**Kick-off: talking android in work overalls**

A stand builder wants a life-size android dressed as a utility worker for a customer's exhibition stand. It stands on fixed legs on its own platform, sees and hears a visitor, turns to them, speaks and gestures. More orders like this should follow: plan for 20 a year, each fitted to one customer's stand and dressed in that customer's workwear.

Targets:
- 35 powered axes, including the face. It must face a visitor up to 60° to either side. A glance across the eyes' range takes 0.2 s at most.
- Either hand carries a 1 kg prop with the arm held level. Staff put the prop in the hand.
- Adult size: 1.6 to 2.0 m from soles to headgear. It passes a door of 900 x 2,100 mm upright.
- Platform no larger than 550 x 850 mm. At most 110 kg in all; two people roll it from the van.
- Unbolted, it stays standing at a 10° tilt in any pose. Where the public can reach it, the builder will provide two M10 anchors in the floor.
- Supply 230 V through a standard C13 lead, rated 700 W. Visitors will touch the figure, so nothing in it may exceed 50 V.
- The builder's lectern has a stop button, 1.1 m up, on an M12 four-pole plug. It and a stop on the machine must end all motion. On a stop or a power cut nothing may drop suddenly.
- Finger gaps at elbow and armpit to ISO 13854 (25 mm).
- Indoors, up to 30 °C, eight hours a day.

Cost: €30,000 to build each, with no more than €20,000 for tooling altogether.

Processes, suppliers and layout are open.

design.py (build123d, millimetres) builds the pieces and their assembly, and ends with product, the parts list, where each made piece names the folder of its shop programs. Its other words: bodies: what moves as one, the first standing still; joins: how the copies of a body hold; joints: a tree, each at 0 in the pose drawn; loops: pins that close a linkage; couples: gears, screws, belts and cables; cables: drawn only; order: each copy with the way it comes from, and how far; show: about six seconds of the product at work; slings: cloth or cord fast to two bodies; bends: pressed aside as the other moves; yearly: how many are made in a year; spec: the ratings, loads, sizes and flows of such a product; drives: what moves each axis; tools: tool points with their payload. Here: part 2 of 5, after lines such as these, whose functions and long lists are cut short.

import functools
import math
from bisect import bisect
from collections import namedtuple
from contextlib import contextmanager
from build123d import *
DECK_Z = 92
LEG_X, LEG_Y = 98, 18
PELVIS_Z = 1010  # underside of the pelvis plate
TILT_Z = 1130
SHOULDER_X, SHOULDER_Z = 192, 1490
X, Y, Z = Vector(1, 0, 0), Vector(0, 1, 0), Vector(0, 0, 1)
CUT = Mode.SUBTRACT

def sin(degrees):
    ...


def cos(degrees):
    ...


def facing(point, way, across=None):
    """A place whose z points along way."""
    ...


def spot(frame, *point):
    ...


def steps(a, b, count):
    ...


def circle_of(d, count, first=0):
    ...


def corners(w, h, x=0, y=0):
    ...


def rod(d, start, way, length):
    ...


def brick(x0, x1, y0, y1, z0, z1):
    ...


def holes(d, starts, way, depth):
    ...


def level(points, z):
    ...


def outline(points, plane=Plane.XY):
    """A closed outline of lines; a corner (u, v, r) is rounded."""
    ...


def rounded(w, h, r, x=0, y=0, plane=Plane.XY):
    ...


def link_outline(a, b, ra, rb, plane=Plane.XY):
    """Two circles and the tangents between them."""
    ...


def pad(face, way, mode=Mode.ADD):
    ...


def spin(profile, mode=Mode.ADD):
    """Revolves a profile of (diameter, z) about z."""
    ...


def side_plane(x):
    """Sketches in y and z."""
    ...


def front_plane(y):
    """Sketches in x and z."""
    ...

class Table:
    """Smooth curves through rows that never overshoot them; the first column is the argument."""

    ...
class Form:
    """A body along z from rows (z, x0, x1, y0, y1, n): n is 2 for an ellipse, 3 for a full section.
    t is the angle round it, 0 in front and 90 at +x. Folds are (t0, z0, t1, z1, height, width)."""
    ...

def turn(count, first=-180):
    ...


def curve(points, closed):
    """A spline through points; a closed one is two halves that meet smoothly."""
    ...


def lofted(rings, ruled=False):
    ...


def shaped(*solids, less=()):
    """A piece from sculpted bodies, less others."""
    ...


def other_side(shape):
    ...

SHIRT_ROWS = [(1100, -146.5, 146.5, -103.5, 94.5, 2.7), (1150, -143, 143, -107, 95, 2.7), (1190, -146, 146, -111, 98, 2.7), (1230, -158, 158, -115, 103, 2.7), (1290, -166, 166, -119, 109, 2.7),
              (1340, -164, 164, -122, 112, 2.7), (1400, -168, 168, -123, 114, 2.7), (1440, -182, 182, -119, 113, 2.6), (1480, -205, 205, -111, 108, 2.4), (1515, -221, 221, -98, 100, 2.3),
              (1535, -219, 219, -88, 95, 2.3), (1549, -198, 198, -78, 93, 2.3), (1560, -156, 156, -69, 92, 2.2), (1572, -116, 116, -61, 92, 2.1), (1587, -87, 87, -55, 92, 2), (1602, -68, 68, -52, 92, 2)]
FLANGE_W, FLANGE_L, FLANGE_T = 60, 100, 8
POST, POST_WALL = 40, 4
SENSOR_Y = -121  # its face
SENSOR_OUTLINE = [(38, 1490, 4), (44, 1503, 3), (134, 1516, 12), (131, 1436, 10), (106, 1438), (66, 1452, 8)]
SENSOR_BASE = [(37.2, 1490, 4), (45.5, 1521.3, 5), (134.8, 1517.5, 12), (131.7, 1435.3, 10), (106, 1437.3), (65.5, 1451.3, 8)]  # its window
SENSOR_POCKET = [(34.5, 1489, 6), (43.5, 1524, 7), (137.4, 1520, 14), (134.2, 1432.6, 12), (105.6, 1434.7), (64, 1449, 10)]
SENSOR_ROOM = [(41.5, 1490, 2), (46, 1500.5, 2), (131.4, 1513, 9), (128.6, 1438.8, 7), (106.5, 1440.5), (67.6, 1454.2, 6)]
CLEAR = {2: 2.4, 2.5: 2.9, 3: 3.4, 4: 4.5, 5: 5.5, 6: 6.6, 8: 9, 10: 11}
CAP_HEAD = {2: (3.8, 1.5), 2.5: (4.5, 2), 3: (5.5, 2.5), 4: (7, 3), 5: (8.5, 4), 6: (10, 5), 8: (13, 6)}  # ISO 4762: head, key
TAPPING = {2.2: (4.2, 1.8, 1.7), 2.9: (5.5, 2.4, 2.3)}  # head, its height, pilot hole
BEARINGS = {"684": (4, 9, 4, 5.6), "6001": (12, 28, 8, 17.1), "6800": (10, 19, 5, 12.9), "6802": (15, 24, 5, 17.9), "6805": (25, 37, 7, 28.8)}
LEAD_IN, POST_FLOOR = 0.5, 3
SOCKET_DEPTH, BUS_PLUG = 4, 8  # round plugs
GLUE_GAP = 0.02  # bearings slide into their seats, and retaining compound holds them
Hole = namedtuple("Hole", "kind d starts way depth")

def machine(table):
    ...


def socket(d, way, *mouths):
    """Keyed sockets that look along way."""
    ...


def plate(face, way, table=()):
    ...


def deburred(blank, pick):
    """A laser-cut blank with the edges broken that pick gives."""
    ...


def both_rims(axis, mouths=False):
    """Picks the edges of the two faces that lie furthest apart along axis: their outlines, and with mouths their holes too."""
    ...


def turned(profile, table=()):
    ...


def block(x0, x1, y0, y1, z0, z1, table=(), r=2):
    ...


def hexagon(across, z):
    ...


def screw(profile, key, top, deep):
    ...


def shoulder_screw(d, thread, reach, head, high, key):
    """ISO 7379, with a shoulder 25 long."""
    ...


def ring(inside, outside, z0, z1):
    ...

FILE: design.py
def make_insert():
    return turned(ring(3, 4, -4, 0))


def u_section(inside, t, r, foot, top, plane):
    """A U of sheet that stands on v = foot and is open toward top."""
    a, b, k = inside / 2, inside / 2 + t, math.copysign(t, top - foot)
    return outline([(-b, top), (-b, foot, r + t), (b, foot, r + t), (b, top), (a, top), (a, foot + k, r), (-a, foot + k, r), (-a, top)], plane)


def tombstone(r, foot, plane):
    """Round about the origin, straight to v = foot."""
    top = -math.copysign(r, foot)
    return outline([(-r, foot), (r, foot), (r, top, r), (-r, top, r)], plane)


def half_shell(place, ts, zs, outer, wall):
    """A printed shell over the angles ts, through sections at the heights zs."""
    def arc(z, lift):
        points = []
        for t in ts:
            p, q = place(t, z, 0), place(t, z, -1) - place(t, z, 0)
            flat = Vector(q.X, q.Y, 0)
            points.append(p - flat.normalized() * (lift / max(flat.length, 0.3)))
        return curve([Vector(p.X, p.Y, z) for p in points], False)[0]
    rows = [(arc(z, outer), arc(z, outer - wall)) for z in zs]
    return Solid.make_loft([Wire([a, Edge.make_line(a @ 1, b @ 1), b, Edge.make_line(b @ 0, a @ 0)]) for a, b in rows], True)


def above_rim(form, height, deep):
    """All of a shell's wall above height(t), to cut away. It leaves a rim that stands square to the wall, with no feather edge."""
    inner, outer = ([form.at(t, height(t), lift) for t in turn(72)] for lift in (-deep, 2))
    low, high = min(p.Z for p in inner) - 2, max(p.Z for p in outer) + 10
    return lofted([[Vector(p.X, p.Y, low) for p in inner], inner, outer, [Vector(p.X, p.Y, high) for p in outer]], True)


def screw_posts(seats, way, within, d):
    """Hollow posts from their seats out to a shell's wall; a driver reaches the screws through them."""
    head = TAPPING[d][0] if d in TAPPING else CAP_HEAD[d][0]
    add([within.intersect(rod(head + 5, p, way, 170)).solids()[0] for p in seats], clean=False)
    add([rod(head + 1, Vector(p) + way * POST_FLOOR, way, 170) for p in seats], mode=CUT, clean=False)
    add([rod(d + 0.5, Vector(p) - way, way, POST_FLOOR + 2) for p in seats], mode=CUT, clean=False)


# ---------------------------------------------------------------- platform
BASE_W, BASE_FRONT, BASE_R, BASE_FOOT, SKIRT_T, DECK_T = 470, -240, 60, 6, 2, 3
STEP_Y, STEP_Z, LID_SLOPE, LID_L, LID_SEAM, LID_T = 224, 177, 15, 250, 170, 3
LID = Pos(0, STEP_Y, STEP_Z) * Rot(LID_SLOPE, 0, 0)
VENT_Y, VENT_Z = 320, 124
VENT_HOLES = [(VENT_Y, VENT_Z)] + [(VENT_Y + u, VENT_Z + v) for k in range(1, 6) for u, v in circle_of(17 * k, 6 * k)]
HANDLE_X, HANDLE_Y, HANDLE_W, HANDLE_T, HANDLE_TOP, HANDLE_R, HANDLE_FOOT = 203, 305, 110, 4, 634, 56, 40
HANDLE_BAR_X, HANDLE_BAR_W, HANDLE_BAR_T, HANDLE_BOLT_Y = HANDLE_X - 25, 30, 8, 40  # a bar clamps each foot as far as its bend
HANDLE_BOLTS = corners(2 * HANDLE_BAR_X, 2 * HANDLE_BOLT_Y, 0, HANDLE_Y)
FAN, FAN_T, FAN_HOLES, DUCT_FLOOR, DUCT_SCREWS = 60, 25, corners(50, 50), 3, [(0, -36), (0, 36)]
BALLAST_Z, BALLAST_T = 30, 12
FLOOR = BALLAST_Z + BALLAST_T
PILLARS = [(s * x, y) for s in (1, -1) for x, y in ((186, -126), (48, -168), (186, 28))]
# It stands on four feet. A hexagon key through deck and lid screws them up, and it then rolls on two ball castors and two wheels
FOOT_X, FOOT_PAD, FEET = 211, 12, {"Levelling foot": (-170, 70), "Long levelling foot": (400, 200)}  # y, and the length of the thread
KEY_HOLE = 8
CASTORS, BALL_R, ROLL_GAP = [(s * 165, -190) for s in (1, -1)], 9.5, 1
WHEEL_X, WHEEL_Y, WHEEL_D, WHEEL_W = 180, 465, 70, 24
WHEEL_Z = WHEEL_D / 2 + ROLL_GAP
ANCHORS = [(s * 170, 238) for s in (1, -1)]  # for two M10 bolts into the stand's floor, where the public can reach the figure
TUB_TABS, TUB_TAB_W = [(s * 218, y) for s in (1, -1) for y in (270, 350)], 40  # they set the housing on the ballast plate
LID_SCREWS = [(s * 220, y) for s in (1, -1) for y in (18, 160)]
TAB_T = 4
# Earth: the inlet's core has the first screw in the ballast plate to itself; the others lead to flush studs in lid, tub and handle
EARTH_SCREWS = [(x, 484) for x in steps(100, 154, 4)]
LID_STUD, PANEL_STUD, HANDLE_STUD = (150, 195, LID_T), (140, LID_L, -120), (HANDLE_X, 345, 72)
FLANGE_BOLTS = corners(40, 76)
POST_BOLTS = [(s * LEG_X + x, LEG_Y + y) for s in (1, -1) for x, y in FLANGE_BOLTS]
INLET_AT, INLET_SCREWS, STOP_AT = (90, -80), (-20, 20), (-60, -50)  # on the rear panel
PANEL_PARTS = {"Stop socket": (-115, -50), "Reset button": (-145, -50)}
# Units in the housing, with the way their two flanges point, and the sockets on top (x, y, diameter)
Unit = namedtuple("Unit", "w d h x y flanges sockets")
UNIT_FLANGE, UNIT_FLANGE_T = 12, 3
UNITS = {"Motor supply": Unit(225, 124, 41, [0], 292, X, {"mains": (50, 54, 11), "out": (100, -54, 13)}),
         "Computer": Unit(117, 112, 48, [-104], 418, X, {"in": (44, -48, 8), "network": (-36, -48, 11)}),
         "Logic supply": Unit(70, 90, 55, [17], 407, X, {"mains": (22, -37, 11), "computer": (-24, -37, 8), "fan": (-10, -37, 8), "relay": (4, -37, 8)}),
         "Safety relay": Unit(23, 60, 90, [76], 404, Y, {"in": (-5, -22, 7), "stop": (-5, -8, 7), "remote": (-5, 6, 7), "reset": (-5, 20, 7), "coil 1": (5, 13, 7), "coil 2": (5, -1, 7)}),
         "Contactor": Unit(45, 60, 60, [111, 157], 404, Y, {"in": (0, -20, 13), "out": (0, 20, 13), "coil": (14, 0, 7)})}


def unit_screws(name):
    unit = UNITS[name]
    return corners(unit.w + UNIT_FLANGE, 60) if unit.flanges == X else [(0, s * (unit.d + UNIT_FLANGE) / 2) for s in (1, -1)]


def feet(name):
    return [(s * FOOT_X, FEET[name][0]) for s in (1, -1)]


def lid_point(y, z=0):
    return tuple(spot(LID, 0, y, z))[1:]


def skirt_blank():
    seam = lid_point(LID_SEAM)
    with BuildPart() as skirt:
        pad(u_section(BASE_W - 2 * SKIRT_T, SKIRT_T, BASE_R - SKIRT_T, BASE_FRONT, 520, Plane.XY), Z * 260)
        foot = seam[0] + (seam[1] - BASE_FOOT) * sin(LID_SLOPE) / cos(LID_SLOPE)
        pad(outline([(-260, BASE_FOOT), (foot, BASE_FOOT), seam, (STEP_Y, STEP_Z), (STEP_Y, DECK_Z), (-260, DECK_Z)], side_plane(-240)), X * 480, Mode.INTERSECT)
        holes(5, [(-240, y, z) for y, z in VENT_HOLES], X, 480)
    return skirt.part


def make_skirt():
    """Its foot, and the outside of its top and of the vent's holes are broken; the edges that are welded stay square."""
    def open_edges(skirt):
        rims = skirt.edges().filter_by(lambda edge: edge.length > 2 * SKIRT_T)
        foot, above = rims.group_by(Axis.Z)[0], rims.filter_by(lambda edge: edge.is_closed or edge.bounding_box().min.Z > DECK_Z - 1)
        outside = lambda p: math.hypot(max(abs(p.X) - BASE_W / 2 + BASE_R, 0), max(BASE_FRONT + BASE_R - p.Y, 0)) > BASE_R - SKIRT_T / 2
        return [*foot, *(edge for edge in above if outside(edge @ 0.5))]
    return deburred(skirt_blank(), open_edges)


PANEL_HOLES = [Hole("drill", 5, [PANEL_STUD], -Y, SKIRT_T)]


def make_rear_panel():
    # Drawn square to the lid. It takes an IEC 60320 C14 inlet, a 22 mm stop button, and 16 mm reset button and socket
    with BuildPart() as panel:
        pad(u_section(BASE_W - 2 * SKIRT_T, SKIRT_T, BASE_R - SKIRT_T, LID_L, LID_SEAM, Plane.XY), -Z * 300)
        add(LID.inverse() * brick(-300, 300, 300, 700, -200, BASE_FOOT), mode=CUT)
        pad(rounded(48, 28, 2, *INLET_AT, front_plane(LID_L + 1)), -Y * 5, CUT)
        holes(22.3, [(STOP_AT[0], LID_L + 1, STOP_AT[1])], -Y, 5)
        holes(16.2, [(x, LID_L + 1, z) for x, z in PANEL_PARTS.values()], -Y, 5)
        holes(3.4, [(INLET_AT[0], LID_L + 1, INLET_AT[1] + v) for v in INLET_SCREWS], -Y, 5)
        machine(PANEL_HOLES)
    return panel.part


DECK_HOLES = [Hole("drill", CLEAR[4], level(PILLARS, DECK_Z), -Z, DECK_T), Hole("countersink", 9, level(PILLARS, DECK_Z), -Z, 0)]


def make_deck():
    half, low = BASE_W / 2 - SKIRT_T, DECK_Z - DECK_T
    with BuildPart() as deck:
        pad(outline([(-240, low), (STEP_Y + DECK_T, low, 2 * DECK_T), (STEP_Y + DECK_T, STEP_Z), (STEP_Y, STEP_Z), (STEP_Y, DECK_Z, DECK_T), (-240, DECK_Z)], side_plane(-half)), X * 2 * half)
        pad(outline([(-half, 300), *((s * half, BASE_FRONT + SKIRT_T, BASE_R - SKIRT_T) for s in (-1, 1)), (half, 300)]), Z * 200, Mode.INTERSECT)
        for s in (1, -1):
            pad(rounded(FLANGE_W + 2, FLANGE_L + 2, 11, s * LEG_X, LEG_Y), Z * 100, CUT)
        holes(KEY_HOLE, level(feet("Levelling foot"), DECK_Z), -Z, DECK_T)
        machine(DECK_HOLES)
    return deck.part


LID_KEY_HOLES = [(x, (y - STEP_Y) / cos(LID_SLOPE)) for x, y in feet("Long levelling foot")]
LID_HOLES = [Hole("drill", 5.5, level(LID_SCREWS, LID_T), -Z, LID_T), Hole("drill", KEY_HOLE, level(LID_KEY_HOLES, LID_T), -Z, LID_T), Hole("drill", 5, [LID_STUD], -Z, LID_T)]


def lid_blank():
    """It slides on from behind and drops; the handle's legs run in its two slots."""
    half, slot = BASE_W / 2, (HANDLE_Y + HANDLE_W / 2 - STEP_Y) / cos(LID_SLOPE) + 2
    notch = [(HANDLE_X - HANDLE_T - 1, 0), (HANDLE_X - HANDLE_T - 1, slot, 2), (HANDLE_X + 1, slot, 2), (HANDLE_X + 1, 0)]
    right = [*notch, (half, 0, 2), (half, LID_L, BASE_R)]
    return plate(outline(right + [(-x, *rest) for x, *rest in right[::-1]]), Z * LID_T, LID_HOLES)


def make_lid():
    return deburred(lid_blank(), both_rims(Axis.Z))


LID_TAB_HOLES = [Hole("tap", 4, [(0, 0, 0)], -Z, TAB_T)]


def make_lid_tab():
    reach = BASE_W / 2 - SKIRT_T - LID_SCREWS[0][0]
    return plate(outline([(-10, -10, 4), (reach, -10), (reach, 10), (-10, 10, 4)]), -Z * TAB_T, LID_TAB_HOLES)


def make_tub_tab():
    reach, half = BASE_W / 2 - SKIRT_T - TUB_TABS[0][0], TUB_TAB_W / 2
    return plate(outline([(-10, -half, 4), (reach, -half), (reach, half), (-10, half, 4)]), Z * TAB_T, [Hole("drill", CLEAR[5], [(0, 0, 0)], Z, TAB_T)])


HANDLE_HOLES = [Hole("drill", 7, level(HANDLE_BOLTS, FLOOR), Z, HANDLE_T), Hole("drill", 5, [HANDLE_STUD], -X, HANDLE_T),
                Hole("tap", 4, [(HANDLE_X, VENT_Y + u, VENT_Z + v) for u, v in FAN_HOLES + DUCT_SCREWS], -X, HANDLE_T)]
HANDLE_BAR_HOLES = [Hole("drill", CLEAR[6], [(0, s * HANDLE_BOLT_Y, HANDLE_BAR_T) for s in (1, -1)], -Z, HANDLE_BAR_T)]


def handle_blank():
    a, b, foot = HANDLE_X, HANDLE_X - HANDLE_T, HANDLE_X - HANDLE_FOOT
    right = [(foot, FLOOR), (a, FLOOR, 2 * HANDLE_T), (a, HANDLE_TOP, HANDLE_R + HANDLE_T)], [(b, HANDLE_TOP - HANDLE_T, HANDLE_R), (b, FLOOR + HANDLE_T, HANDLE_T), (foot, FLOOR + HANDLE_T)]
    left = [[(-x, *rest) for x, *rest in side[::-1]] for side in right]
    with BuildPart() as handle:
        pad(outline(right[0] + left[0] + left[1] + right[1], front_plane(HANDLE_Y - HANDLE_W / 2)), Y * HANDLE_W)
        holes(FAN - 4, [(-240, VENT_Y, VENT_Z)], X, 480)
        machine(HANDLE_HOLES)
    return handle.part


def make_handle():
    return deburred(handle_blank(), both_rims(Axis.Y))


def make_handle_bar():
    return plate(rounded(HANDLE_BAR_W, HANDLE_W, 4), Z * HANDLE_BAR_T, HANDLE_BAR_HOLES)


def make_fan_duct():
    # It leads the fan's air from the handle's leg to the vent
    length = BASE_W / 2 - SKIRT_T - HANDLE_X - 1
    return turned([(FAN - 4, 0), (94, 0), (94, length), (90, length), (90, DUCT_FLOOR), (FAN - 4, DUCT_FLOOR)], [Hole("drill", CLEAR[4], level(FAN_HOLES + DUCT_SCREWS, 0), Z, DUCT_FLOOR)])


UNIT_SCREWS = [(x + u, unit.y + v) for name, unit in UNITS.items() for x in unit.x for u, v in unit_screws(name)]
BALLAST_HOLES = [*(Hole("drill", CLEAR[d], level(points, FLOOR), -Z, BALLAST_T) for d, points in ((10, ANCHORS), (8, POST_BOLTS), (4, PILLARS))),
                 *(Hole("tap", d, level(points, FLOOR), -Z, BALLAST_T) for d, points in ((10, [p for name in FEET for p in feet(name)]), (8, CASTORS), (6, HANDLE_BOLTS), (5, EARTH_SCREWS + TUB_TABS), (4, UNIT_SCREWS))),
                 *(Hole("blind", 8, [(s * WHEEL_X, WHEEL_Y, WHEEL_Z)], -X * s, 15) for s in (1, -1))]


def ballast_blank():
    right = [(226, -228, 50), (226, 422, 6), (WHEEL_X, 422, 6), (WHEEL_X, 505, 20)]
    return plate(outline(right + [(-x, *rest) for x, *rest in right[::-1]], Plane.XY.offset(BALLAST_Z)), Z * BALLAST_T, BALLAST_HOLES)


def make_ballast_plate():
    return deburred(ballast_blank(), both_rims(Axis.Z, mouths=True))


def make_lock_washer():
    return turned(ring(5.3, 10, 0, 0.6))


def make_earth_lug():
    with BuildPart() as lug:
        pad(link_outline((0, 0), (0, -9), 5, 2), Z * 0.8)
        add(rod(5, (0, -9, 2.4), -Y, 9))
        holes(5.3, [(0, 0, 0)], Z, 0.8)
    return lug.part


def spacer(d, length):
    return [(0, 0), (d - 0.6, 0), (d, 0.3), (d, length - 0.3), (d - 0.6, length), (0, length)]


def both_ends(thread, length, depth):
    return [Hole("blind", thread, [(0, 0, 0)], Z, depth), Hole("blind", thread, [(0, 0, length)], -Z, depth)]


DECK_PILLAR_L = DECK_Z - DECK_T - FLOOR
DECK_PILLAR = spacer(16, DECK_PILLAR_L), both_ends(4, DECK_PILLAR_L, 11)


def make_deck_pillar():
    return turned(*DECK_PILLAR)


def levelling_foot(name):
    top = FOOT_PAD + FEET[name][1]
    return screw([(0, 0), (40, 0), (40, 5), (18, FOOT_PAD), (10, FOOT_PAD), (10, top - 1), (8.4, top), (0, top)], 5, top, 6)


def make_levelling_foot():
    return levelling_foot("Levelling foot")


def make_long_levelling_foot():
    return levelling_foot("Long levelling foot")


def make_ball_castor():
    with BuildPart() as castor:
        spin([(0, 5), (24, 5), (32, 11), (32, BALLAST_Z), (8, BALLAST_Z), (8, FLOOR), (0, FLOOR)])
        add(Pos(0, 0, ROLL_GAP + BALL_R) * Solid.make_sphere(BALL_R + 0.03), mode=CUT)
    return castor.part


def make_castor_ball():
    with BuildPart() as ball:
        add(Pos(0, 0, ROLL_GAP + BALL_R) * Solid.make_sphere(BALL_R))
    return ball.part


def make_wheel():
    return turned([(10.1, 0.3), (18, 0.3), (22, 4), (52, 4), (54, 1), (WHEEL_D - 6, 1), (WHEEL_D, 4), (WHEEL_D, WHEEL_W - 3), (WHEEL_D - 6, WHEEL_W), (54, WHEEL_W), (52, WHEEL_W - 3), (22, WHEEL_W - 3), (18, WHEEL_W + 0.7), (10.1, WHEEL_W + 0.7)])


def make_wheel_axle():
    return shoulder_screw(10, 8, 13, 16, 7, 5)


def housed_unit(name, fins=0):
    w, d, h, _, _, flanges, sockets = UNITS[name]
    u, v = w / 2 + UNIT_FLANGE * flanges.X, d / 2 + UNIT_FLANGE * flanges.Y
    with BuildPart() as unit:
        add(block(-w / 2, w / 2, -d / 2, d / 2, 0, h, [socket(size, Z, (x, y, h)) for x, y, size in sockets.values()]))
        add(block(-u, u, -v, v, 0, UNIT_FLANGE_T, [Hole("drill", CLEAR[4], level(unit_screws(name), 0), Z, UNIT_FLANGE_T)]))
        for x in steps(-w / 2 + 14, w / 2 - 14, fins):
            add(brick(x - 2, x + 2, -d / 2 + 18, d / 2 - 18, h - 3, h), mode=CUT)
    return unit.part


def make_motor_supply():
    return housed_unit("Motor supply", 16)


def make_logic_supply():
    return housed_unit("Logic supply", 5)


def make_computer():
    return housed_unit("Computer", 10)


def make_safety_relay():
    return housed_unit("Safety relay")


def make_contactor():
    return housed_unit("Contactor")


def axial_fan(size, thickness, bolts, d):
    with BuildPart() as fan:
        add(block(-size / 2, size / 2, -size / 2, size / 2, 0, thickness, [Hole("drill", CLEAR[d], level(bolts, 0), Z, thickness)], 4))
        holes(size - 3, [(0, 0, 0)], Z, thickness)
        add(rod(0.44 * size, (0, 0, 0), Z, thickness - 1))
        add([Rot(0, 0, a) * brick(0, size / 2 - 1, -1.5, 1.5, 0, thickness / 8) for a in turn(4)])
        add([Rot(0, 0, a) * Pos(0, 0, 0.55 * thickness) * Rot(40, 0, 0) * brick(0.18 * size, 0.45 * size, -0.28 * thickness, 0.28 * thickness, -0.5, 0.5) for a in turn(7)])
    return fan.part


def make_fan():
    return axial_fan(FAN, FAN_T, FAN_HOLES, 4)


def make_mains_inlet():
    """IEC 60320 C14 with fuse, switch and filter; it stands behind the panel."""
    with BuildPart() as inlet:
        pad(rounded(47.4, 27.4, 2, plane=Plane.XY.offset(1)), -Z * 40)
        pad(rounded(54, 50, 6, plane=Plane.XY.offset(-SKIRT_T)), -Z * 5)
        pad(outline([(-21, -9), (3, -9), (3, 3), (-2, 8), (-16, 8), (-21, 3)], Plane.XY.offset(1)), -Z * 16, CUT)
        add(brick(9, 20, -9, 9, 1, 4))
        holes(CLEAR[3], [(0, v, -SKIRT_T) for v in INLET_SCREWS], -Z, 5)
    return inlet.part


def make_stop_button():
    return turned([(0, -44), (22, -44), (22, 0), (29, 0), (29, 8), (18, 8), (18, 16), (40, 16), (40, 22), (26, 27), (0, 27)], [socket(8, -Z, (0, 0, -44))])


def make_stop_button_nut():
    return turned(ring(22, 30, -SKIRT_T - 7, -SKIRT_T))


def make_stop_socket():
    """For the stop button on the stand's lectern, 1.1 m above the floor."""
    return turned([(0, -22), (16, -22), (16, 0), (20, 0), (20, 3), (12, 3), (12, 12), (0, 12)], [socket(8, Z, (0, 0, 12)), socket(8, -Z, (0, 0, -22))])


def make_reset_button():
    return turned([(0, -22), (16, -22), (16, 0), (19, 0), (18, 2), (12, 2), (12, 3), (0, 3)], [socket(8, -Z, (0, 0, -22))])


def make_panel_nut():
    return plate(hexagon(19, -SKIRT_T), -Z * 3, [Hole("drill", 16, [(0, 0, -SKIRT_T)], -Z, 3)])


# ---------------------------------------------------------------- legs and pelvis
POST_FOOT, POST_TOP, POST_R = FLOOR + FLANGE_T, PELVIS_Z - FLANGE_T, 6
SHIN_SCREWS, THIGH_SCREWS, POST_PORTS = (270, 510), (630, 850), (69, 955)
POST_HOLES = [*(Hole("tap", 4, [(0, s * POST / 2, z) for z in SHIN_SCREWS + THIGH_SCREWS], -Y * s, POST_WALL) for s in (1, -1)),
              Hole("drill", 22, [(0, POST / 2, z) for z in POST_PORTS], -Y, POST_WALL)]
FLANGE_HOLES = [Hole("drill", 25, [(0, 0, FLANGE_T)], -Z, FLANGE_T), Hole("tap", 8, level(FLANGE_BOLTS, FLANGE_T), -Z, FLANGE_T)]
SHIN = Form([(205, -40, 42, -46, 48, 2.2), (300, -46, 50, -54, 56, 2.2), (440, -58, 62, -64, 70, 2.2), (520, -58, 58, -68, 66, 2.2), (572, -58, 58, -72, 62, 2.2)])
THIGH = Form([(578, -58, 58, -72, 62, 2.2), (660, -62, 62, -78, 68, 2.2), (800, -60, 60, -88, 76, 2.3), (895, -60, 60, -94, 82, 2.4)])
HIP = Form([(905, -160, 160, -78, 96, 2.6), (950, -161, 161, -96, 109, 2.6), (990, -158, 158, -102, 107, 2.6), (1050, -151, 151, -102, 98, 2.6), (1096, -144, 144, -101, 92, 2.7)])
WALL = 2.5
FRONT, BACK = steps(-89.8, 89.8, 19), steps(90.2, 269.8, 19)


def tube_section(size, wall, r, z):
    return rounded(size, size, r, plane=Plane.XY.offset(z)) - rounded(size - 2 * wall, size - 2 * wall, r - wall, plane=Plane.XY.offset(z))


def make_leg_post():
    return plate(tube_section(POST, POST_WALL, POST_R, POST_FOOT), Z * (POST_TOP - POST_FOOT), POST_HOLES)


def grommet(hole, wall, lip):
    bore = hole - 2 * lip
    return turned([(bore, -wall - 0.8 * lip), (hole - 1, -wall - 0.8 * lip), (hole + 1.2, -wall), (hole, -wall), (hole, 0), (hole + 2 * lip, 0), (hole + 2 * lip, 0.6 * lip), (bore, 0.6 * lip)])


def make_grommet():
    return grommet(22, POST_WALL, 2.5)


def make_post_flange():
    return plate(rounded(FLANGE_W, FLANGE_L, 10), Z * FLANGE_T, FLANGE_HOLES)


def body_shell(form, angles, seats, way, count=7, lift=0.0, span=None):
    z0, z1 = span or (form.rows[0][0], form.rows[-1][0])
    with BuildPart() as shell:
        add(half_shell(form.at, angles, steps(z0, z1, count), lift, WALL))
        screw_posts(seats, way, form.solid(z0, z1, lift - 1, 40, 24), 4)
    return shell.part


def make_shin_shell_front():
    return body_shell(SHIN, FRONT, [(0, -POST / 2, z) for z in SHIN_SCREWS], -Y)


def make_shin_shell_back():
    return body_shell(SHIN, BACK, [(0, POST / 2, z) for z in SHIN_SCREWS], Y)


def make_thigh_shell_front():
    return body_shell(THIGH, FRONT, [(0, -POST / 2, z) for z in THIGH_SCREWS], -Y, 5)


def make_thigh_shell_back():
    return body_shell(THIGH, BACK, [(0, POST / 2, z) for z in THIGH_SCREWS], Y, 5)


PELVIS_T, PELVIS_FRONT, PELVIS_BACK = 12, -77, 68
PELVIS_TOP = PELVIS_Z + PELVIS_T
HIP_SEATS = {s: [(x, y, PELVIS_Z + PELVIS_T / 2) for x in (-28, 28)] for s, y in ((-1, PELVIS_FRONT), (1, PELVIS_BACK))}
SLEW_D, SLEW_H, SLEW_BOLTS, SLEW_INNER_BOLTS = 95, 15, circle_of(83, 8, 22.5), circle_of(45, 8)
SLEW_Z = PELVIS_TOP - 2
# Greased spur gears. Ring and motor sit in bored seats of one plate, which hold their centres to 0.04
SPUR_MODULE, WHEEL_TEETH, PINION_TEETH, SPUR_W, BACKLASH = 1.5, 75, 25, 12, 0.12
SPUR_CENTRES = SPUR_MODULE * (WHEEL_TEETH + PINION_TEETH) / 2
WAIST_MOTOR = (SPUR_CENTRES * cos(45), -SPUR_CENTRES * sin(45))
WAIST_MOTOR_BOLTS = circle_of(35, 4)
SPUR_Z = SLEW_Z + SLEW_H + 5
TABLE_Z, TABLE_T = SPUR_Z + SPUR_W + 2, 10
PELVIS_HOLES = [Hole("drill", 66, [(0, 0, PELVIS_TOP)], -Z, PELVIS_T), Hole("seat", SLEW_D + 0.03, [(0, 0, PELVIS_TOP)], -Z, PELVIS_TOP - SLEW_Z),
                Hole("seat", 28, level([WAIST_MOTOR], PELVIS_Z), Z, PELVIS_T), Hole("drill", CLEAR[8], level(POST_BOLTS, PELVIS_TOP), -Z, PELVIS_T),
                Hole("tap", 4, level(SLEW_BOLTS, PELVIS_TOP), -Z, PELVIS_T), Hole("drill", CLEAR[4], [(WAIST_MOTOR[0] + x, WAIST_MOTOR[1] + y, PELVIS_TOP) for x, y in WAIST_MOTOR_BOLTS], -Z, PELVIS_T),
                *(Hole("blind", 4, seats, -Y * s, 10) for s, seats in HIP_SEATS.items())]


def pelvis_outline():
    right = [(72, PELVIS_FRONT, 14), (132, -34, 14), (132, PELVIS_BACK, 10)]
    return outline(right + [(-x, *rest) for x, *rest in right[::-1]], Plane.XY.offset(PELVIS_Z))


def make_pelvis_plate():
    return plate(pelvis_outline(), Z * PELVIS_T, PELVIS_HOLES)


def make_hip_shell_front():
    return body_shell(HIP, FRONT, HIP_SEATS[-1], -Y)


def make_hip_shell_back():
    return body_shell(HIP, BACK, HIP_SEATS[1], Y)


# ---------------------------------------------------------------- waist
CHEEK_X, CHEEK_T, TILT_BEARING_W = 21, 10, BEARINGS["6001"][2]
TABLE_BOLTS = [(x, y) for x, y in SLEW_INNER_BOLTS if abs(x) < CHEEK_X]
SLEW_THREADS = [Hole("tap", 4, level(SLEW_INNER_BOLTS, SLEW_H), -Z, SLEW_H)]
WAIST_MOTOR_SOCKET, JACK_SOCKET = (-19, 0, -105), (-17, 0, 74)
WAIST_MOTOR_THREADS = [Hole("blind", 4, level(WAIST_MOTOR_BOLTS, 0), -Z, 10)]
PINION_BORE, PINION_HUB, KEY_W, KEY_TOP, KEYWAY_TOP, SET_SCREW_Z = 12, 26, 4, 7.5, 7.8, -6  # DIN 6885 key, 4 x 4
WHEEL_TIP, PINION_TIP = (SPUR_MODULE * (teeth + 2) for teeth in (WHEEL_TEETH, PINION_TEETH))
WAIST_WHEEL = [(28, -8), (34.97, -8), (34.97, -5), (56, -5), (56, 0), (WHEEL_TIP, 0), (WHEEL_TIP, SPUR_W), (56, SPUR_W), (56, SPUR_W + 2), (34.97, SPUR_W + 2), (34.97, SPUR_W + 5), (28, SPUR_W + 5),
               (25, SPUR_W + 3.5), (25, -6.5)]  # the cables pass through its middle
WAIST_WHEEL_HOLES = [Hole("drill", CLEAR[4], level(TABLE_BOLTS, SPUR_W + 2), -Z, SPUR_W + 7)]
WAIST_PINION = [(PINION_BORE, -11), (PINION_HUB, -11), (PINION_HUB, -1), (PINION_TIP, -1), (PINION_TIP, SPUR_W + 1), (PINION_BORE, SPUR_W + 1)]
WAIST_PINION_HOLES = [Hole("tap", 4, [(PINION_HUB / 2, 0, SET_SCREW_Z)], -X, PINION_HUB / 2 - KEYWAY_TOP)]


def make_waist_bearing_outer():
    """Crossed roller ring, 35 x 95 x 15."""
    return turned([(60, 0), (SLEW_D, 0), (SLEW_D, SLEW_H), (60, SLEW_H), (60, 11), (65, 7.5), (60, 4)],
                  [Hole("drill", CLEAR[4], level(SLEW_BOLTS, SLEW_H), -Z, SLEW_H), Hole("counterbore", 8, level(SLEW_BOLTS, SLEW_H), -Z, 5)])


def make_waist_bearing_inner():
    return turned([(35, 0), (59.9, 0), (59.9, 4), (64.9, 7.5), (59.9, 11), (59.9, SLEW_H), (35, SLEW_H)], SLEW_THREADS)


def tooth_gaps(teeth, z):
    """Between involute teeth of 20 degrees; the first tooth points along x."""
    pitch = SPUR_MODULE * teeth / 2
    rolled = lambda r: math.sqrt(max(r / (pitch * cos(20)), 1) ** 2 - 1)
    involute = lambda r: rolled(r) - math.atan(rolled(r))
    half = lambda r: 90 / teeth + math.degrees(involute(r) - involute(pitch) + BACKLASH / 4 / pitch)
    radii = steps(pitch - 1.25 * SPUR_MODULE, pitch + 1.2 * SPUR_MODULE, 7)
    one, two = ([Vector(r * cos(half(r)), k * r * sin(half(r)), z) for r in radii] for k in (1, -1))
    gap = Face(Wire([Edge.make_spline(one), Edge.make_line(one[-1], two[-1]), Edge.make_spline(two[::-1]), Edge.make_line(two[0], one[0])]))
    return [gap.rotate(Axis.Z, a) for a in turn(teeth, 180 / teeth)]


def make_waist_wheel():
    with BuildPart() as wheel:
        spin(WAIST_WHEEL)
        machine(WAIST_WHEEL_HOLES)
        extrude(tooth_gaps(WHEEL_TEETH, 0), amount=SPUR_W, dir=Z, mode=CUT)
    return wheel.part


def make_waist_pinion():
    with BuildPart() as pinion:
        spin(WAIST_PINION)
        add(brick(0, KEYWAY_TOP, -KEY_W / 2, KEY_W / 2, WAIST_PINION[0][1], WAIST_PINION[-1][1]), mode=CUT)
        machine(WAIST_PINION_HOLES)
        extrude(tooth_gaps(PINION_TEETH, -1), amount=SPUR_W + 2, dir=Z, mode=CUT)
    return pinion.part


def make_waist_motor():
    return turned([(0, -112), (38, -112), (38, -98), (42, -98), (42, -48), (41, -48), (41, -46), (42, -46), (42, 0), (27.97, 0), (27.97, 3), (12.04, 3), (12.04, -20), (0, -20)], [*WAIST_MOTOR_THREADS, socket(BUS_PLUG, -X, WAIST_MOTOR_SOCKET)])


def make_waist_motor_shaft():
    with BuildPart() as shaft:
        add(rod(PINION_BORE - 0.02, (0, 0, -20), Z, 63))
        add(brick(0, KEY_TOP, 0.01 - KEY_W / 2, KEY_W / 2 - 0.01, 21, 41))
    return shaft.part


TABLE_TOP = TABLE_Z + TABLE_T
CHEEK_BOLTS, CHEEK_DOWELS = corners(2 * CHEEK_X + CHEEK_T, 48), corners(2 * CHEEK_X + CHEEK_T, 24)
CLEVIS_W, CLEVIS_H, CLEVIS_T, CLEVIS_L, CLEVIS_PIN, CLEVIS_BOLTS = 25, 30, 3, 46, 20, (-16, 16)
JACK_FOOT, JACK_HEAD = Vector(0, -60, TABLE_TOP + CLEVIS_PIN), Vector(0, -POST / 2 - CLEVIS_PIN, 1290)
TABLE_HOLES = [Hole("seat", 35, [(0, 0, TABLE_Z)], Z, TABLE_T), Hole("drill", CLEAR[4], level(TABLE_BOLTS, TABLE_Z), Z, TABLE_T), Hole("drill", CLEAR[5], level(CHEEK_BOLTS, TABLE_Z), Z, TABLE_T),
               Hole("counterbore", 10, level(CHEEK_BOLTS, TABLE_Z), Z, 5.5), Hole("ream", 4 + GLUE_GAP, level(CHEEK_DOWELS, TABLE_Z), Z, TABLE_T),
               Hole("tap", 5, [(0, JACK_FOOT.Y + v, TABLE_Z) for v in CLEVIS_BOLTS], Z, TABLE_T)]
CHEEK_HOLES = [Hole("drill", 24, [(0, 0, 0)], X, CHEEK_T), Hole("seat", 28 + GLUE_GAP, [(0, 0, 0)], X, TILT_BEARING_W + 0.2),
               Hole("blind", 5, [(CHEEK_T / 2, y, TABLE_TOP - TILT_Z) for x, y in CHEEK_BOLTS if x > 0], Z, 14), Hole("dowel", 4 + GLUE_GAP, [(CHEEK_T / 2, y, TABLE_TOP - TILT_Z) for x, y in CHEEK_DOWELS if x > 0], Z, 8)]
CLEVIS_HOLES = [Hole("drill", CLEAR[5], [(0, v, CLEVIS_T) for v in CLEVIS_BOLTS], -Z, CLEVIS_T), Hole("drill", 8.1, [(-CLEVIS_W / 2, 0, CLEVIS_PIN)], X, CLEVIS_W)]
# The nut clamps only the inner rings and the spacer, which runs right through the spine. The outer rings find their own place, 0.2 off their shoulders, before their compound sets
TILT_HEAD = CHEEK_X + TILT_BEARING_W
TILT_SHAFT = [(0, -43), (8.4, -43), (10, -42), (10, -31.5), (7.7, -31.5), (7.7, -28.5), (11.2, -28.5), (11.99, -28), (11.99, TILT_HEAD), (16.5, TILT_HEAD), (16.5, 34.5), (15.5, 35), (0, 35)]
TILT_KEY, TILT_KEY_DEPTH = 6, 5  # a hexagon socket in the head holds the shaft while its lock nut is turned
TILT_KEY_PILOT = Hole("dowel", TILT_KEY + 0.2, [(0, 0, TILT_SHAFT[-1][1])], -Z, TILT_KEY_DEPTH + 1)  # with room for the broach's chips
TILT_SPACER = [(12.6, 0), (15.4, 0), (16, 0.3), (16, 2 * CHEEK_X - 0.3), (15.4, 2 * CHEEK_X), (12.6, 2 * CHEEK_X), (12.02, 2 * CHEEK_X - 0.3), (12.02, 0.3)]


def turntable_outline():
    return outline([(-18, -86, 8), (18, -86, 8), (38, -34, 12), (38, 36, 12), (-38, 36, 12), (-38, -34, 12)], Plane.XY.offset(TABLE_Z))


def make_turntable():
    return plate(turntable_outline(), Z * TABLE_T, TABLE_HOLES)


def waist_cheek_outline():
    foot = TABLE_TOP - TILT_Z
    return outline([(-32, foot), (32, foot), (32, foot + 20, 10), (18, 22, 20), (-18, 22, 20), (-32, foot + 20, 10)], side_plane(0))


def make_waist_cheek():
    return plate(waist_cheek_outline(), X * CHEEK_T, CHEEK_HOLES)


def make_tilt_shaft():
    with BuildPart() as shaft:
        spin(TILT_SHAFT)
        machine([TILT_KEY_PILOT])
        pad(hexagon(TILT_KEY, TILT_SHAFT[-1][1]), -Z * TILT_KEY_DEPTH, CUT)
    return shaft.part


def make_tilt_spacer():
    return turned(TILT_SPACER)


def make_clevis():
    a, b = CLEVIS_W / 2, CLEVIS_W / 2 - CLEVIS_T
    return plate(outline([(-a, 0), (a, 0), (a, CLEVIS_H), (b, CLEVIS_H), (b, CLEVIS_T), (-b, CLEVIS_T), (-b, CLEVIS_H), (-a, CLEVIS_H)], front_plane(-CLEVIS_L / 2)), Y * CLEVIS_L, CLEVIS_HOLES)


def make_clevis_pin():
    return shoulder_screw(7.98, 6, 11, 13, 5.5, 4)

def rod_eye(z, toward):
    half = CLEVIS_W / 2 - CLEVIS_T - 0.2
    pad(tombstone(8, toward, Plane((-half, 0, z), x_dir=Y, z_dir=X)), X * 2 * half)
    holes(8.05, [(-half, 0, z)], X, 2 * half)


def make_tilt_actuator():
    with BuildPart() as case:
        spin([(0, 18), (34, 18), (34, 95), (28, 99), (28, 150), (12.06, 150), (12.06, 100), (0, 100)])
        rod_eye(0, 19)
        machine([socket(BUS_PLUG, -X, JACK_SOCKET)])
    return case.part


def make_tilt_actuator_rod():
    length = (JACK_HEAD - JACK_FOOT).length
    with BuildPart() as ram:
        add(rod(12, (0, 0, 118), Z, length - 127))
        rod_eye(length, -10)
    return ram.part


# ---------------------------------------------------------------- torso
SPINE_FOOT, SPINE_TOP, SPINE_WALL, SPINE_R = TILT_Z - 20, 1500, 5, 7.5
MODULE_L, BRACKET_T, YOKE_REACH = 60, 8, 46
PITCH_FACE = SHOULDER_X - YOKE_REACH
FRAME_X, FRAME_T, FRAME_FOOT, FRAME_TOP = PITCH_FACE - MODULE_L - BRACKET_T, 10, 1385, 1505
FRAME_BOLTS, FRAME_END_BOLTS, NECK_PLATE_BOLTS = (1405, 1480), (1398, 1432), corners(60, POST + FRAME_T)
CHEST_SEATS = [(x, z) for x in (-22, 22) for z in (1398, 1490)]
TRAY_BOLTS, BELLY_SCREWS = (1205, 1345), (1180, 1320)
CLAMP_Y, CLAMP_Z, CLAMP_SCREW, CLAMPED = 60, 1158, 1170, {10: 9, 0: 4, -9: 6}  # the cables through the waist: x and diameter
SPINE_HOLES = [Hole("ream", 16 + GLUE_GAP, [(-POST / 2, 0, TILT_Z)], X, POST), Hole("drill", CLEAR[6], [(0, -POST / 2, z) for z in FRAME_BOLTS], Y, POST),
               Hole("tap", 5, [(0, -POST / 2, JACK_HEAD.Z + v) for v in CLEVIS_BOLTS], Y, SPINE_WALL), Hole("tap", 4, [(0, POST / 2, z) for z in (CLAMP_SCREW, *TRAY_BOLTS)], -Y, SPINE_WALL),
               *(Hole("tap", 4, [(s * POST / 2, 0, z) for z in BELLY_SCREWS], -X * s, SPINE_WALL) for s in (1, -1))]
FRAME_HOLES = [Hole("drill", CLEAR[6], [(0, 0, z) for z in FRAME_BOLTS], Y, FRAME_T), Hole("tap", 4, [(x, 0, z) for x, z in CHEST_SEATS], Y, FRAME_T), Hole("drill", 24, [(s * 46, 0, 1432) for s in (1, -1)], Y, FRAME_T),
               *(Hole("blind", 5, [(s * FRAME_X, FRAME_T / 2, z) for z in FRAME_END_BOLTS], -X * s, 12) for s in (1, -1)),
               Hole("blind", 4, [(x, FRAME_T / 2, FRAME_TOP) for x, _ in NECK_PLATE_BOLTS[:2]], -Z, 9)]
MODULE_BOLTS, OUTPUT_BOLTS, OUTPUT_PILOT = circle_of(50, 6), circle_of(38, 6), 24
SHOULDER_PLATE_BOLTS = [(y, z - SHOULDER_Z) for y in (-(POST + FRAME_T) / 2, (POST + FRAME_T) / 2) for z in FRAME_END_BOLTS]
SHOULDER_PLATE_HOLES = [Hole("drill", 16, [(0, 0, BRACKET_T)], -Z, BRACKET_T), Hole("drill", CLEAR[4], level(MODULE_BOLTS, BRACKET_T), -Z, BRACKET_T), Hole("drill", CLEAR[5], level(SHOULDER_PLATE_BOLTS, BRACKET_T), -Z, BRACKET_T)]


def make_spine():
    return plate(tube_section(POST, SPINE_WALL, SPINE_R, SPINE_FOOT), Z * (SPINE_TOP - SPINE_FOOT), SPINE_HOLES)


def make_cable_clamp():
    """The cables snap into its three jaws."""
    with BuildPart() as clamp:
        pad(rounded(34, CLAMP_Y + 4 - POST / 2, 2, 0, (CLAMP_Y + 4 + POST / 2) / 2, Plane.XY.offset(CLAMP_Z - 3)), Z * 6)
        pad(rounded(16, 21, 3, 0, CLAMP_Z + 7.5, front_plane(POST / 2)), Y * 3)
        pad(rounded(20, 22, 4, 0, 39, Plane.XY.offset(CLAMP_Z - 3)), Z * 6, CUT)
        for x, d in CLAMPED.items():
            holes(d + 0.4, [(x, CLAMP_Y, CLAMP_Z - 3)], Z, 6)
            add(brick(x - d * 0.4, x + d * 0.4, CLAMP_Y, CLAMP_Y + 5, CLAMP_Z - 3, CLAMP_Z + 3), mode=CUT)
        holes(CLEAR[4], [(0, POST / 2, CLAMP_SCREW)], Y, 3)
    return clamp.part


def frame_plate_outline():
    right = [(FRAME_X, FRAME_FOOT), (FRAME_X, 1446), (40, FRAME_TOP, 6)]
    return outline(right + [(-x, *rest) for x, *rest in right[::-1]], front_plane(0))


def make_frame_plate():
    return plate(frame_plate_outline(), Y * FRAME_T, FRAME_HOLES)


def shoulder_plate_outline():
    return tombstone(32, FRAME_FOOT - SHOULDER_Z, Plane.XY)


def make_shoulder_plate():
    return plate(shoulder_plate_outline(), Z * BRACKET_T, SHOULDER_PLATE_HOLES)


# The tray's face toward the back is its z = 0; its x is the robot's -x, its y the height
TRAY = facing((0, POST / 2 + 2, 0), Y, -X)
STANDOFF_D, STANDOFF_H = 4.2, 8
POWER_BOARD, POWER_BOARD_AT, POWER_BOARD_HOLES = (170, 56), (0, 1306), corners(160, 46) + [(-30, 12.5), (30, 12.5), (-20, -12.5), (20, -12.5)]
UPPER_OUTLETS = ["left lower arm", "left roll", "left pitch", "neck", "right pitch", "right roll", "right lower arm"]
POWER_PLUGS = {**{name: (x, 21) for name, x in zip(UPPER_OUTLETS, steps(-60, 60, 7))}, "converter": (-50, -21), "supply": (-12, -21), "waist turn": (10, -21), "waist tilt": (30, -21), "controller": (62, -21)}
CONTROLLER_AT, CONTROLLER_HOLES, CONTROLLER_H = (48, 1226), corners(58, 49), 12
CONTROLLER_SOCKETS = {"network": (-29, -12), "Depth camera": (-29, 0), "Face camera": (-29, 12), "Loudspeaker": (29, -12), "drive bus": (29, 0), "face bus": (29, 12)}
CONVERTER_AT, CONVERTER_H, CONVERTER_EARS, CONVERTER_SOCKETS = (-55, 1230), 24, [(0, -40), (0, 40)], {"in": (18, 25, BUS_PLUG), "out": (-10, 25, 11)}
HATCH_X, HATCH_FOOT, HATCH_SCREWS = 101, 1192, [(s * 93, z) for s in (1, -1) for z in (1204, 1346)]
TRAY_STANDOFFS = [(x + u, y + v) for (x, y), pattern in ((POWER_BOARD_AT, POWER_BOARD_HOLES), (CONTROLLER_AT, CONTROLLER_HOLES)) for u, v in pattern]
CONVERTER_SCREWS = [(CONVERTER_AT[0] + u, CONVERTER_AT[1] + v) for u, v in CONVERTER_EARS]
TRAY_HOLES = [Hole("drill", STANDOFF_D, level(TRAY_STANDOFFS + CONVERTER_SCREWS + HATCH_SCREWS, 0), -Z, 2), Hole("drill", CLEAR[4], [(0, z, 0) for z in TRAY_BOLTS], -Z, 2)]


def make_board_tray():
    return plate(u_section(204, 2, 2, -2, 12, front_plane(1184)), Y * 176, TRAY_HOLES)


def make_standoff(length):
    return turned(ring(3, STANDOFF_D, 0, length))


def circuit_board(size, screws, d=3.2):
    return plate(rounded(*size, 3), Z * 1.6, [Hole("drill", d, level(screws, 0), Z, 1.6)])


def make_power_board():
    return circuit_board(POWER_BOARD, POWER_BOARD_HOLES)


def make_motion_controller():
    with BuildPart() as controller:
        add(circuit_board((78, 58), CONTROLLER_HOLES))
        add([brick(-14, 14, -18, 18, 1.6, 9), *(brick(s * 21, s * 37, -19, 19, 1.6, CONTROLLER_H) for s in (1, -1))])
        machine([socket(BUS_PLUG, Z, *level(CONTROLLER_SOCKETS.values(), CONTROLLER_H))])
    return controller.part


def make_converter_6_v():
    with BuildPart() as converter:
        add(block(-30, 30, -45, 45, 0, 3, [Hole("drill", CLEAR[3], level(CONVERTER_EARS, 0), Z, 3)]))
        add(block(-30, 30, -35, 35, 0, CONVERTER_H, [socket(d, Z, (x, y, CONVERTER_H)) for x, y, d in CONVERTER_SOCKETS.values()]))
        add([brick(x - 2, x + 2, -35, 16, CONVERTER_H - 8, CONVERTER_H) for x in steps(-24, 24, 7)], mode=CUT)
    return converter.part


TORSO = Form([(z, max(x0, -145), min(x1, 145), *rest) if z <= 1400 else (z, x0, x1, *rest) for z, x0, x1, *rest in SHIRT_ROWS])
TORSO_LIFT, BELLY_SPAN, CHEST_SPAN, CHEST_X = -5, (1146, 1356), (1360, 1584), 136
NECK_RIM = Table([(0, 1551), (10, 1557), (20, 1567), (30, 1575), (40, 1581), (55, 1585), (130, 1585), (145, 1581), (155, 1573), (165, 1553), (175, 1531), (180, 1528)])  # t, z
ARMHOLE_FOOT, ARMPIT_TOP, ARMPIT_Y = 1392, 1460, {-1: -82, 1: 75}  # under the arm, the armhole's edge is cut at 45 degrees, across the wall
SPEAKER_AT, SPEAKER_HOLES = (-68, -92, 1436), corners(46, 46)
SENSOR_BACK, SENSOR_SCREWS = -72, [(56, 1490), (96, 1448)]
SENSOR_PORT, SENSOR_PORT_D = (100, SENSOR_BACK, 1500), 12  # one camera's plug passes beside the other's lead


def make_belly_shell_left():
    shell = body_shell(TORSO, steps(0.2, 179.8, 19), [(POST / 2, 0, z) for z in BELLY_SCREWS], X, 7, TORSO_LIFT, BELLY_SPAN)
    return shaped(shell, less=[brick(-1, HATCH_X, 0, 150, HATCH_FOOT, BELLY_SPAN[1] + 1)])


def make_belly_shell_right():
    return other_side(make_belly_shell_left())


def make_back_hatch():
    """Behind it lie all fuses, and the plugs of every limb."""
    span = HATCH_FOOT + 0.4, BELLY_SPAN[1]
    with BuildPart() as hatch:
        add(half_shell(TORSO.at, steps(115, 245, 15), steps(*span, 6), TORSO_LIFT, WALL))
        screw_posts([spot(TRAY, x, z, 0) for x, z in HATCH_SCREWS], Y, TORSO.solid(*span, TORSO_LIFT - 1, 40, 24), 3)
        add([brick(s * (HATCH_X - 0.4), s * 200, 0, 150, 1100, 1400) for s in (1, -1)], mode=CUT, clean=False)
    return hatch.part


def chest_half(angles, s):
    add(half_shell(TORSO.at, angles, TORSO.levels(*CHEST_SPAN, 24), TORSO_LIFT, WALL))
    for k in (1, -1):
        armpit = [(k * (CHEST_X + u), ARMPIT_Y[s] + s * v) for u, v in ((20, 20), (-25, -25), (-25, -100), (20, -100))]
        add(Solid.extrude(outline(armpit, Plane.XY.offset(ARMHOLE_FOOT)), Z * (ARMPIT_TOP - ARMHOLE_FOOT)), mode=CUT, clean=False)
        add(brick(k * CHEST_X, k * 260, -150, 150, ARMHOLE_FOOT + 10, 1620), mode=CUT, clean=False)
    add(above_rim(TORSO, lambda t: NECK_RIM(abs(t))[0], 14), mode=CUT, clean=False)
    screw_posts([(x, s * (POST / 2 + FRAME_T), z) for x, z in CHEST_SEATS], Y * s, chest_room(), 4)


@functools.cache
def chest_room():
    return TORSO.solid(1362, 1540, TORSO_LIFT - 1, 22, 40)


def make_chest_shell():
    x, y, z = SPEAKER_AT
    with BuildPart() as shell:
        chest_half(steps(-89.8, 89.8, 25), -1)
        pocket = outline(SENSOR_POCKET, front_plane(SENSOR_BACK + WALL))
        add(chest_room().intersect(Solid.extrude(pocket, -Y * 70)).solids()[0], clean=False)
        add([chest_room().intersect(rod(8, (x + u, y, z + v), -Y, 40)).solids()[0] for u, v in SPEAKER_HOLES], clean=False)
        cuts = [Solid.extrude(outline(SENSOR_BASE, front_plane(SENSOR_BACK)), -Y * 70), rod(SENSOR_PORT_D, Vector(SENSOR_PORT) + Y * 5, -Y, 8)]
        cuts += [rod(3.4, (u, SENSOR_BACK + 5, v), -Y, 8) for u, v in SENSOR_SCREWS] + [rod(2.3, (x + u, y, z + v), -Y, 9) for u, v in SPEAKER_HOLES]
        cuts += [rod(8, (x + u, y, z + v), -Y, 40) for u, v in [(0, 0), *circle_of(26, 6)]]
        for cut in (cuts[:1], cuts[1:]):
            add(cut, mode=CUT, clean=False)
    return shell.part


def make_back_shell():
    with BuildPart() as shell:
        chest_half(steps(90.2, 269.8, 25), 1)
    return shell.part


def make_loudspeaker():
    with BuildPart() as speaker:
        add(block(-28, 28, -28, 28, 0, 2, [Hole("drill", 3.4, level(SPEAKER_HOLES, 0), Z, 2)], 5))
        spin([(0, 2), (50, 2), (32, 16), (40, 16), (40, 28), (0, 28)])
        spin([(0, 0), (46, 0), (16, 10), (0, 8)], CUT)
    return speaker.part


DEPTH_CAMERA_AT, FACE_CAMERA_AT = (119, 1475), (90, 1480)
LENSES, MICROPHONES = [(82, 1470, 14), (84, 1491, 8)], [(101, 1491), (101, 1471)]
CAMERA_SCREWS = {"Depth camera": [(119, 1455), (119, 1495)], "Face camera": [(90, 1468), (90, 1490)]}
SENSOR_FLOOR = SENSOR_BACK - 5


def camera_threads(name):
    return [Hole("blind", 2, [(x, SENSOR_FLOOR, z) for x, z in CAMERA_SCREWS[name]], -Y, 5)]


def make_sensor_base():
    with BuildPart() as base:
        pad(outline(SENSOR_OUTLINE, front_plane(SENSOR_BACK)), -Y * 5)
        pad(outline([(40, 1497), (46, 1520.5, 5), (120, 1517), (120, 1512)], front_plane(SENSOR_BACK)), -Y * 40)
        pad(outline(SENSOR_OUTLINE, front_plane(SENSOR_FLOOR)), -Y * 40, CUT)
        heads = [(x, SENSOR_BACK, z) for screws in CAMERA_SCREWS.values() for x, z in screws]
        holes(2.4, heads, -Y, 5)
        holes(4.4, heads, -Y, 3)
        holes(3.4, [(x, SENSOR_BACK, z) for x, z in SENSOR_SCREWS], -Y, 5)
        holes(SENSOR_PORT_D, [SENSOR_PORT], -Y, 5)
    return base.part


def make_sensor_cover():
    with BuildPart() as cover:
        pad(outline(SENSOR_OUTLINE, front_plane(SENSOR_FLOOR)), Y * (SENSOR_Y - SENSOR_FLOOR))
        chamfer(cover.faces().sort_by(Axis.Y)[0].edges(), 1.5)
        pad(outline([(68, SENSOR_Y), (30, SENSOR_Y + 9), (30, SENSOR_Y - 1), (68, SENSOR_Y - 1)], Plane.XY.offset(1420)), Z * 110, CUT)
        pad(outline(SENSOR_ROOM, front_plane(SENSOR_FLOOR)), -Y * 34, CUT)
        add([rod(8, (x, SENSOR_FLOOR, z), -Y, 35) for x, z in SENSOR_SCREWS])
        holes(2.3, [(x, SENSOR_FLOOR, z) for x, z in SENSOR_SCREWS], -Y, 12)
        pad(rounded(14.4, 66.4, 6.2, *DEPTH_CAMERA_AT, front_plane(-100)), -Y * 30, CUT)
        pad(rounded(38, 46, 7, FACE_CAMERA_AT[0], FACE_CAMERA_AT[1], front_plane(SENSOR_Y)), Y * 1, CUT)
        for x, z, d in LENSES + [(*p, 3.6) for p in MICROPHONES]:
            holes(d + 0.4, [(x, -100, z)], -Y, 30)
    return cover.part


def make_depth_camera():
    with BuildPart() as camera:
        pad(rounded(14, 66, 6, *DEPTH_CAMERA_AT, front_plane(SENSOR_FLOOR)), Y * (SENSOR_Y - SENSOR_FLOOR))
        holes(7, [(DEPTH_CAMERA_AT[0], SENSOR_Y, DEPTH_CAMERA_AT[1] + v) for v in (-20, -6, 20)], Y, 0.6)
        machine(camera_threads("Depth camera"))
    return camera.part


def make_face_camera():
    with BuildPart() as camera:
        pad(rounded(32, 34, 3, FACE_CAMERA_AT[0], FACE_CAMERA_AT[1] - 2, front_plane(SENSOR_FLOOR)), -Y * 28)
        add([rod(d, (x, SENSOR_FLOOR, z), -Y, 43) for x, z, d in LENSES])
        holes(5, [(x, SENSOR_FLOOR - 43, z) for x, z, d in LENSES], Y, 1)
        machine(camera_threads("Face camera"))
    return camera.part


# ---------------------------------------------------------------- shoulder module, from its output face
GEAR_D, GEAR_L, GEAR_BOLTS = 70, 30, circle_of(62, 6, 30)
DRIVER_Z, DRIVER_SCREWS, LEAD_HOLE, DRIVER_SOCKET = -54.5, circle_of(34, 2), (0, 17), -64
SEAL_SEAT, SEAL_Z = 52, -32.5
GEAR_THREADS = [Hole("blind", 4, level(OUTPUT_BOLTS, 0), -Z, 10)]
MOTOR_HOUSING = [(SEAL_SEAT + 0.6, -28.5), (55.2, -28.5), (55.97, -28.9), (55.97, -30), (GEAR_D, -30), (GEAR_D, -37), (58, -37), (58, -59.5), (57, -60), (42, -60), (42, DRIVER_Z), (28, DRIVER_Z), (28, -52.5),
                 (15, -52.5), (15, -51), (19 + GLUE_GAP, -51), (19 + GLUE_GAP, -45.5), (20, -45), (50, -45), (50, -30.5), (SEAL_SEAT, -30.5), (SEAL_SEAT, -28.8)]
MOTOR_HOUSING_HOLES = [Hole("tap", 3, level(GEAR_BOLTS, -GEAR_L), -Z, 7), Hole("blind", 4, level(MODULE_BOLTS, -MODULE_L), Z, 10), Hole("blind", 2, level(DRIVER_SCREWS, DRIVER_Z), Z, 5.5), Hole("drill", 5, level([LEAD_HOLE], DRIVER_Z), Z, 9.5)]
DRIVE_PIN_Z = -26.5
ROTOR_SHAFT_HOLES = [Hole("ream", 2 + GLUE_GAP, [(5, 0, DRIVE_PIN_Z)], -X, 10)]
# From its tip: 684 bearing, wave generator, seal, rotor, 6800 bearing
ROTOR_SHAFT = [(0, -10.2), (3.4, -10.2), (4 - GLUE_GAP, -10.5), (4 - GLUE_GAP, -14), (5.5, -14), (5.5, -15), (10 - GLUE_GAP, -20), (10 - GLUE_GAP, -28), (11.2, -28), (12, -28.8), (12, -32.8), (13.4, -32.8), (13.97, -33.3),
               (13.97, -43), (16, -43), (16, -44.5), (12.5, -44.5), (12.5, -46), (10 - GLUE_GAP, -46), (10 - GLUE_GAP, -50.7), (9.4, -51), (0, -51)]
SEAL_PLATE = [(14, -28.5), (SEAL_SEAT - GLUE_GAP, -28.5), (SEAL_SEAT - GLUE_GAP, -30.2), (SEAL_SEAT - 0.6, -30.5), (24, -30.5), (24, SEAL_Z), (18.6, SEAL_Z), (18, SEAL_Z + 0.3), (18, SEAL_Z + 3), (14, SEAL_Z + 3)]


def make_gear_case():
    """The circular spline, with the outer ring of the crossed roller bearing."""
    return turned([(52, -2), (GEAR_D, -2), (GEAR_D, -GEAR_L), (56, -GEAR_L), (56, -28.3), (44.2, -28.3), (44.2, -19), (52, -19), (52, -11), (56, -8), (52, -5)],
                  [Hole("drill", CLEAR[3], level(GEAR_BOLTS, -2), -Z, 28), Hole("counterbore", 6, level(GEAR_BOLTS, -2), -Z, 9)])


def make_gear_output():
    """The flexspline, with the inner ring, its flange, and a seat for the input shaft's bearing."""
    return turned([(0, 2), (23.2, 2), (23.97, 1.6), (23.97, 0), (51.9, 0), (51.9, -5), (55.9, -8), (51.9, -11), (51.9, -14), (44, -14), (44, -28), (42, -28), (42, -14),
                   (9.6, -14), (9 + GLUE_GAP, -13.7), (9 + GLUE_GAP, -10), (7.5, -10), (7.5, -9), (0, -9)], GEAR_THREADS)


def make_wave_generator():
    """A slot in its back takes the rotor shaft's cross pin."""
    with BuildPart() as wave:
        spin(ring(10, 41.9, -28, -20))
        add(brick(-7.2, 7.2, -1.02, 1.02, -28, DRIVE_PIN_Z + 1.2), mode=CUT)
    return wave.part


def make_motor_housing():
    return turned(MOTOR_HOUSING, MOTOR_HOUSING_HOLES)


def make_seal_plate():
    """It keeps the reducer's grease out of the motor."""
    return turned(SEAL_PLATE)


def make_shaft_seal():
    return turned([(18.08, SEAL_Z), (18.08, SEAL_Z + 3), (16.4, SEAL_Z + 3), (16.4, SEAL_Z + 1), (14, SEAL_Z + 1), (13.4, SEAL_Z + 2.8), (11.92, SEAL_Z + 2.4), (12.8, SEAL_Z)])


def make_stator():
    return turned([(30, -33), (33, -33), (33, -31), (46, -31), (46, -33), (49.95, -33), (49.95, -45), (47, -45), (47, -43), (30, -43)])


def make_rotor():
    return turned(ring(14, 29, -43, -33))


def make_rotor_shaft():
    return turned(ROTOR_SHAFT, ROTOR_SHAFT_HOLES)


def make_lead_sleeve():
    return turned(ring(3, 4.95, 0, 9))


def make_encoder_magnet():
    return turned([(0, -53), (8, -53), (8, -51), (0, -51)])


def make_joint_driver():
    with BuildPart() as driver:
        add(rod(40, (0, 0, DRIVER_Z), -Z, 1.6))
        holes(2.2, level(DRIVER_SCREWS, DRIVER_Z), -Z, 1.6)
        holes(5, level([LEAD_HOLE], DRIVER_Z), -Z, 1.6)
        add([brick(-2.5, 2.5, -2.5, 2.5, DRIVER_Z, DRIVER_Z + 1), rod(13, (0, 0, DRIVER_SOCKET), Z, DRIVER_Z - DRIVER_SOCKET), *(brick(x - 2.5, x + 2.5, -14, -8, DRIVER_Z - 1.6, DRIVER_Z - 2.6) for x in (-7, 0, 7))])
        machine([socket(BUS_PLUG, -Z, (0, 0, DRIVER_SOCKET))])
    return driver.part


# ---------------------------------------------------------------- bus servos, about their output axis
# width, length, height, axis to nose, horn, its height, its bolt circle, their thread, rear holes, side holes (y, z)
Servo = namedtuple("Servo", "w l h nose horn horn_h circle thread rear side")
NECK_SERVO = Servo(33.5, 58.5, 44, 13.75, 26, 2.6, 22, 2.5, corners(27, 50, 0, -15), corners(16, 24, -32, 0))
WRIST_SERVO = Servo(28.5, 46.5, 34, 11.25, 20.5, 2, 16, 2, corners(22, 30, 0, -7), corners(12, 12, -24, 0))
SERVO_SOCKET_Y, HORN_PILOT = -7, 8
SHEET = 2  # cradles and forks


def horn_bolts(servo):
    return circle_of(servo.circle, 4, 45)


def servo_threads(servo):
    return [Hole("blind", 2.5, level(servo.rear, -servo.h / 2), Z, 5), *(Hole("blind", 2.5, [(s * servo.w / 2, y, z) for y, z in servo.side], -X * s, 5) for s in (1, -1))]


def horn_threads(servo, ends):
    return [Hole("tap", servo.thread, level(horn_bolts(servo), s * (servo.h / 2 + servo.horn_h)), -Z * s, servo.horn_h + 2) for s in ends]
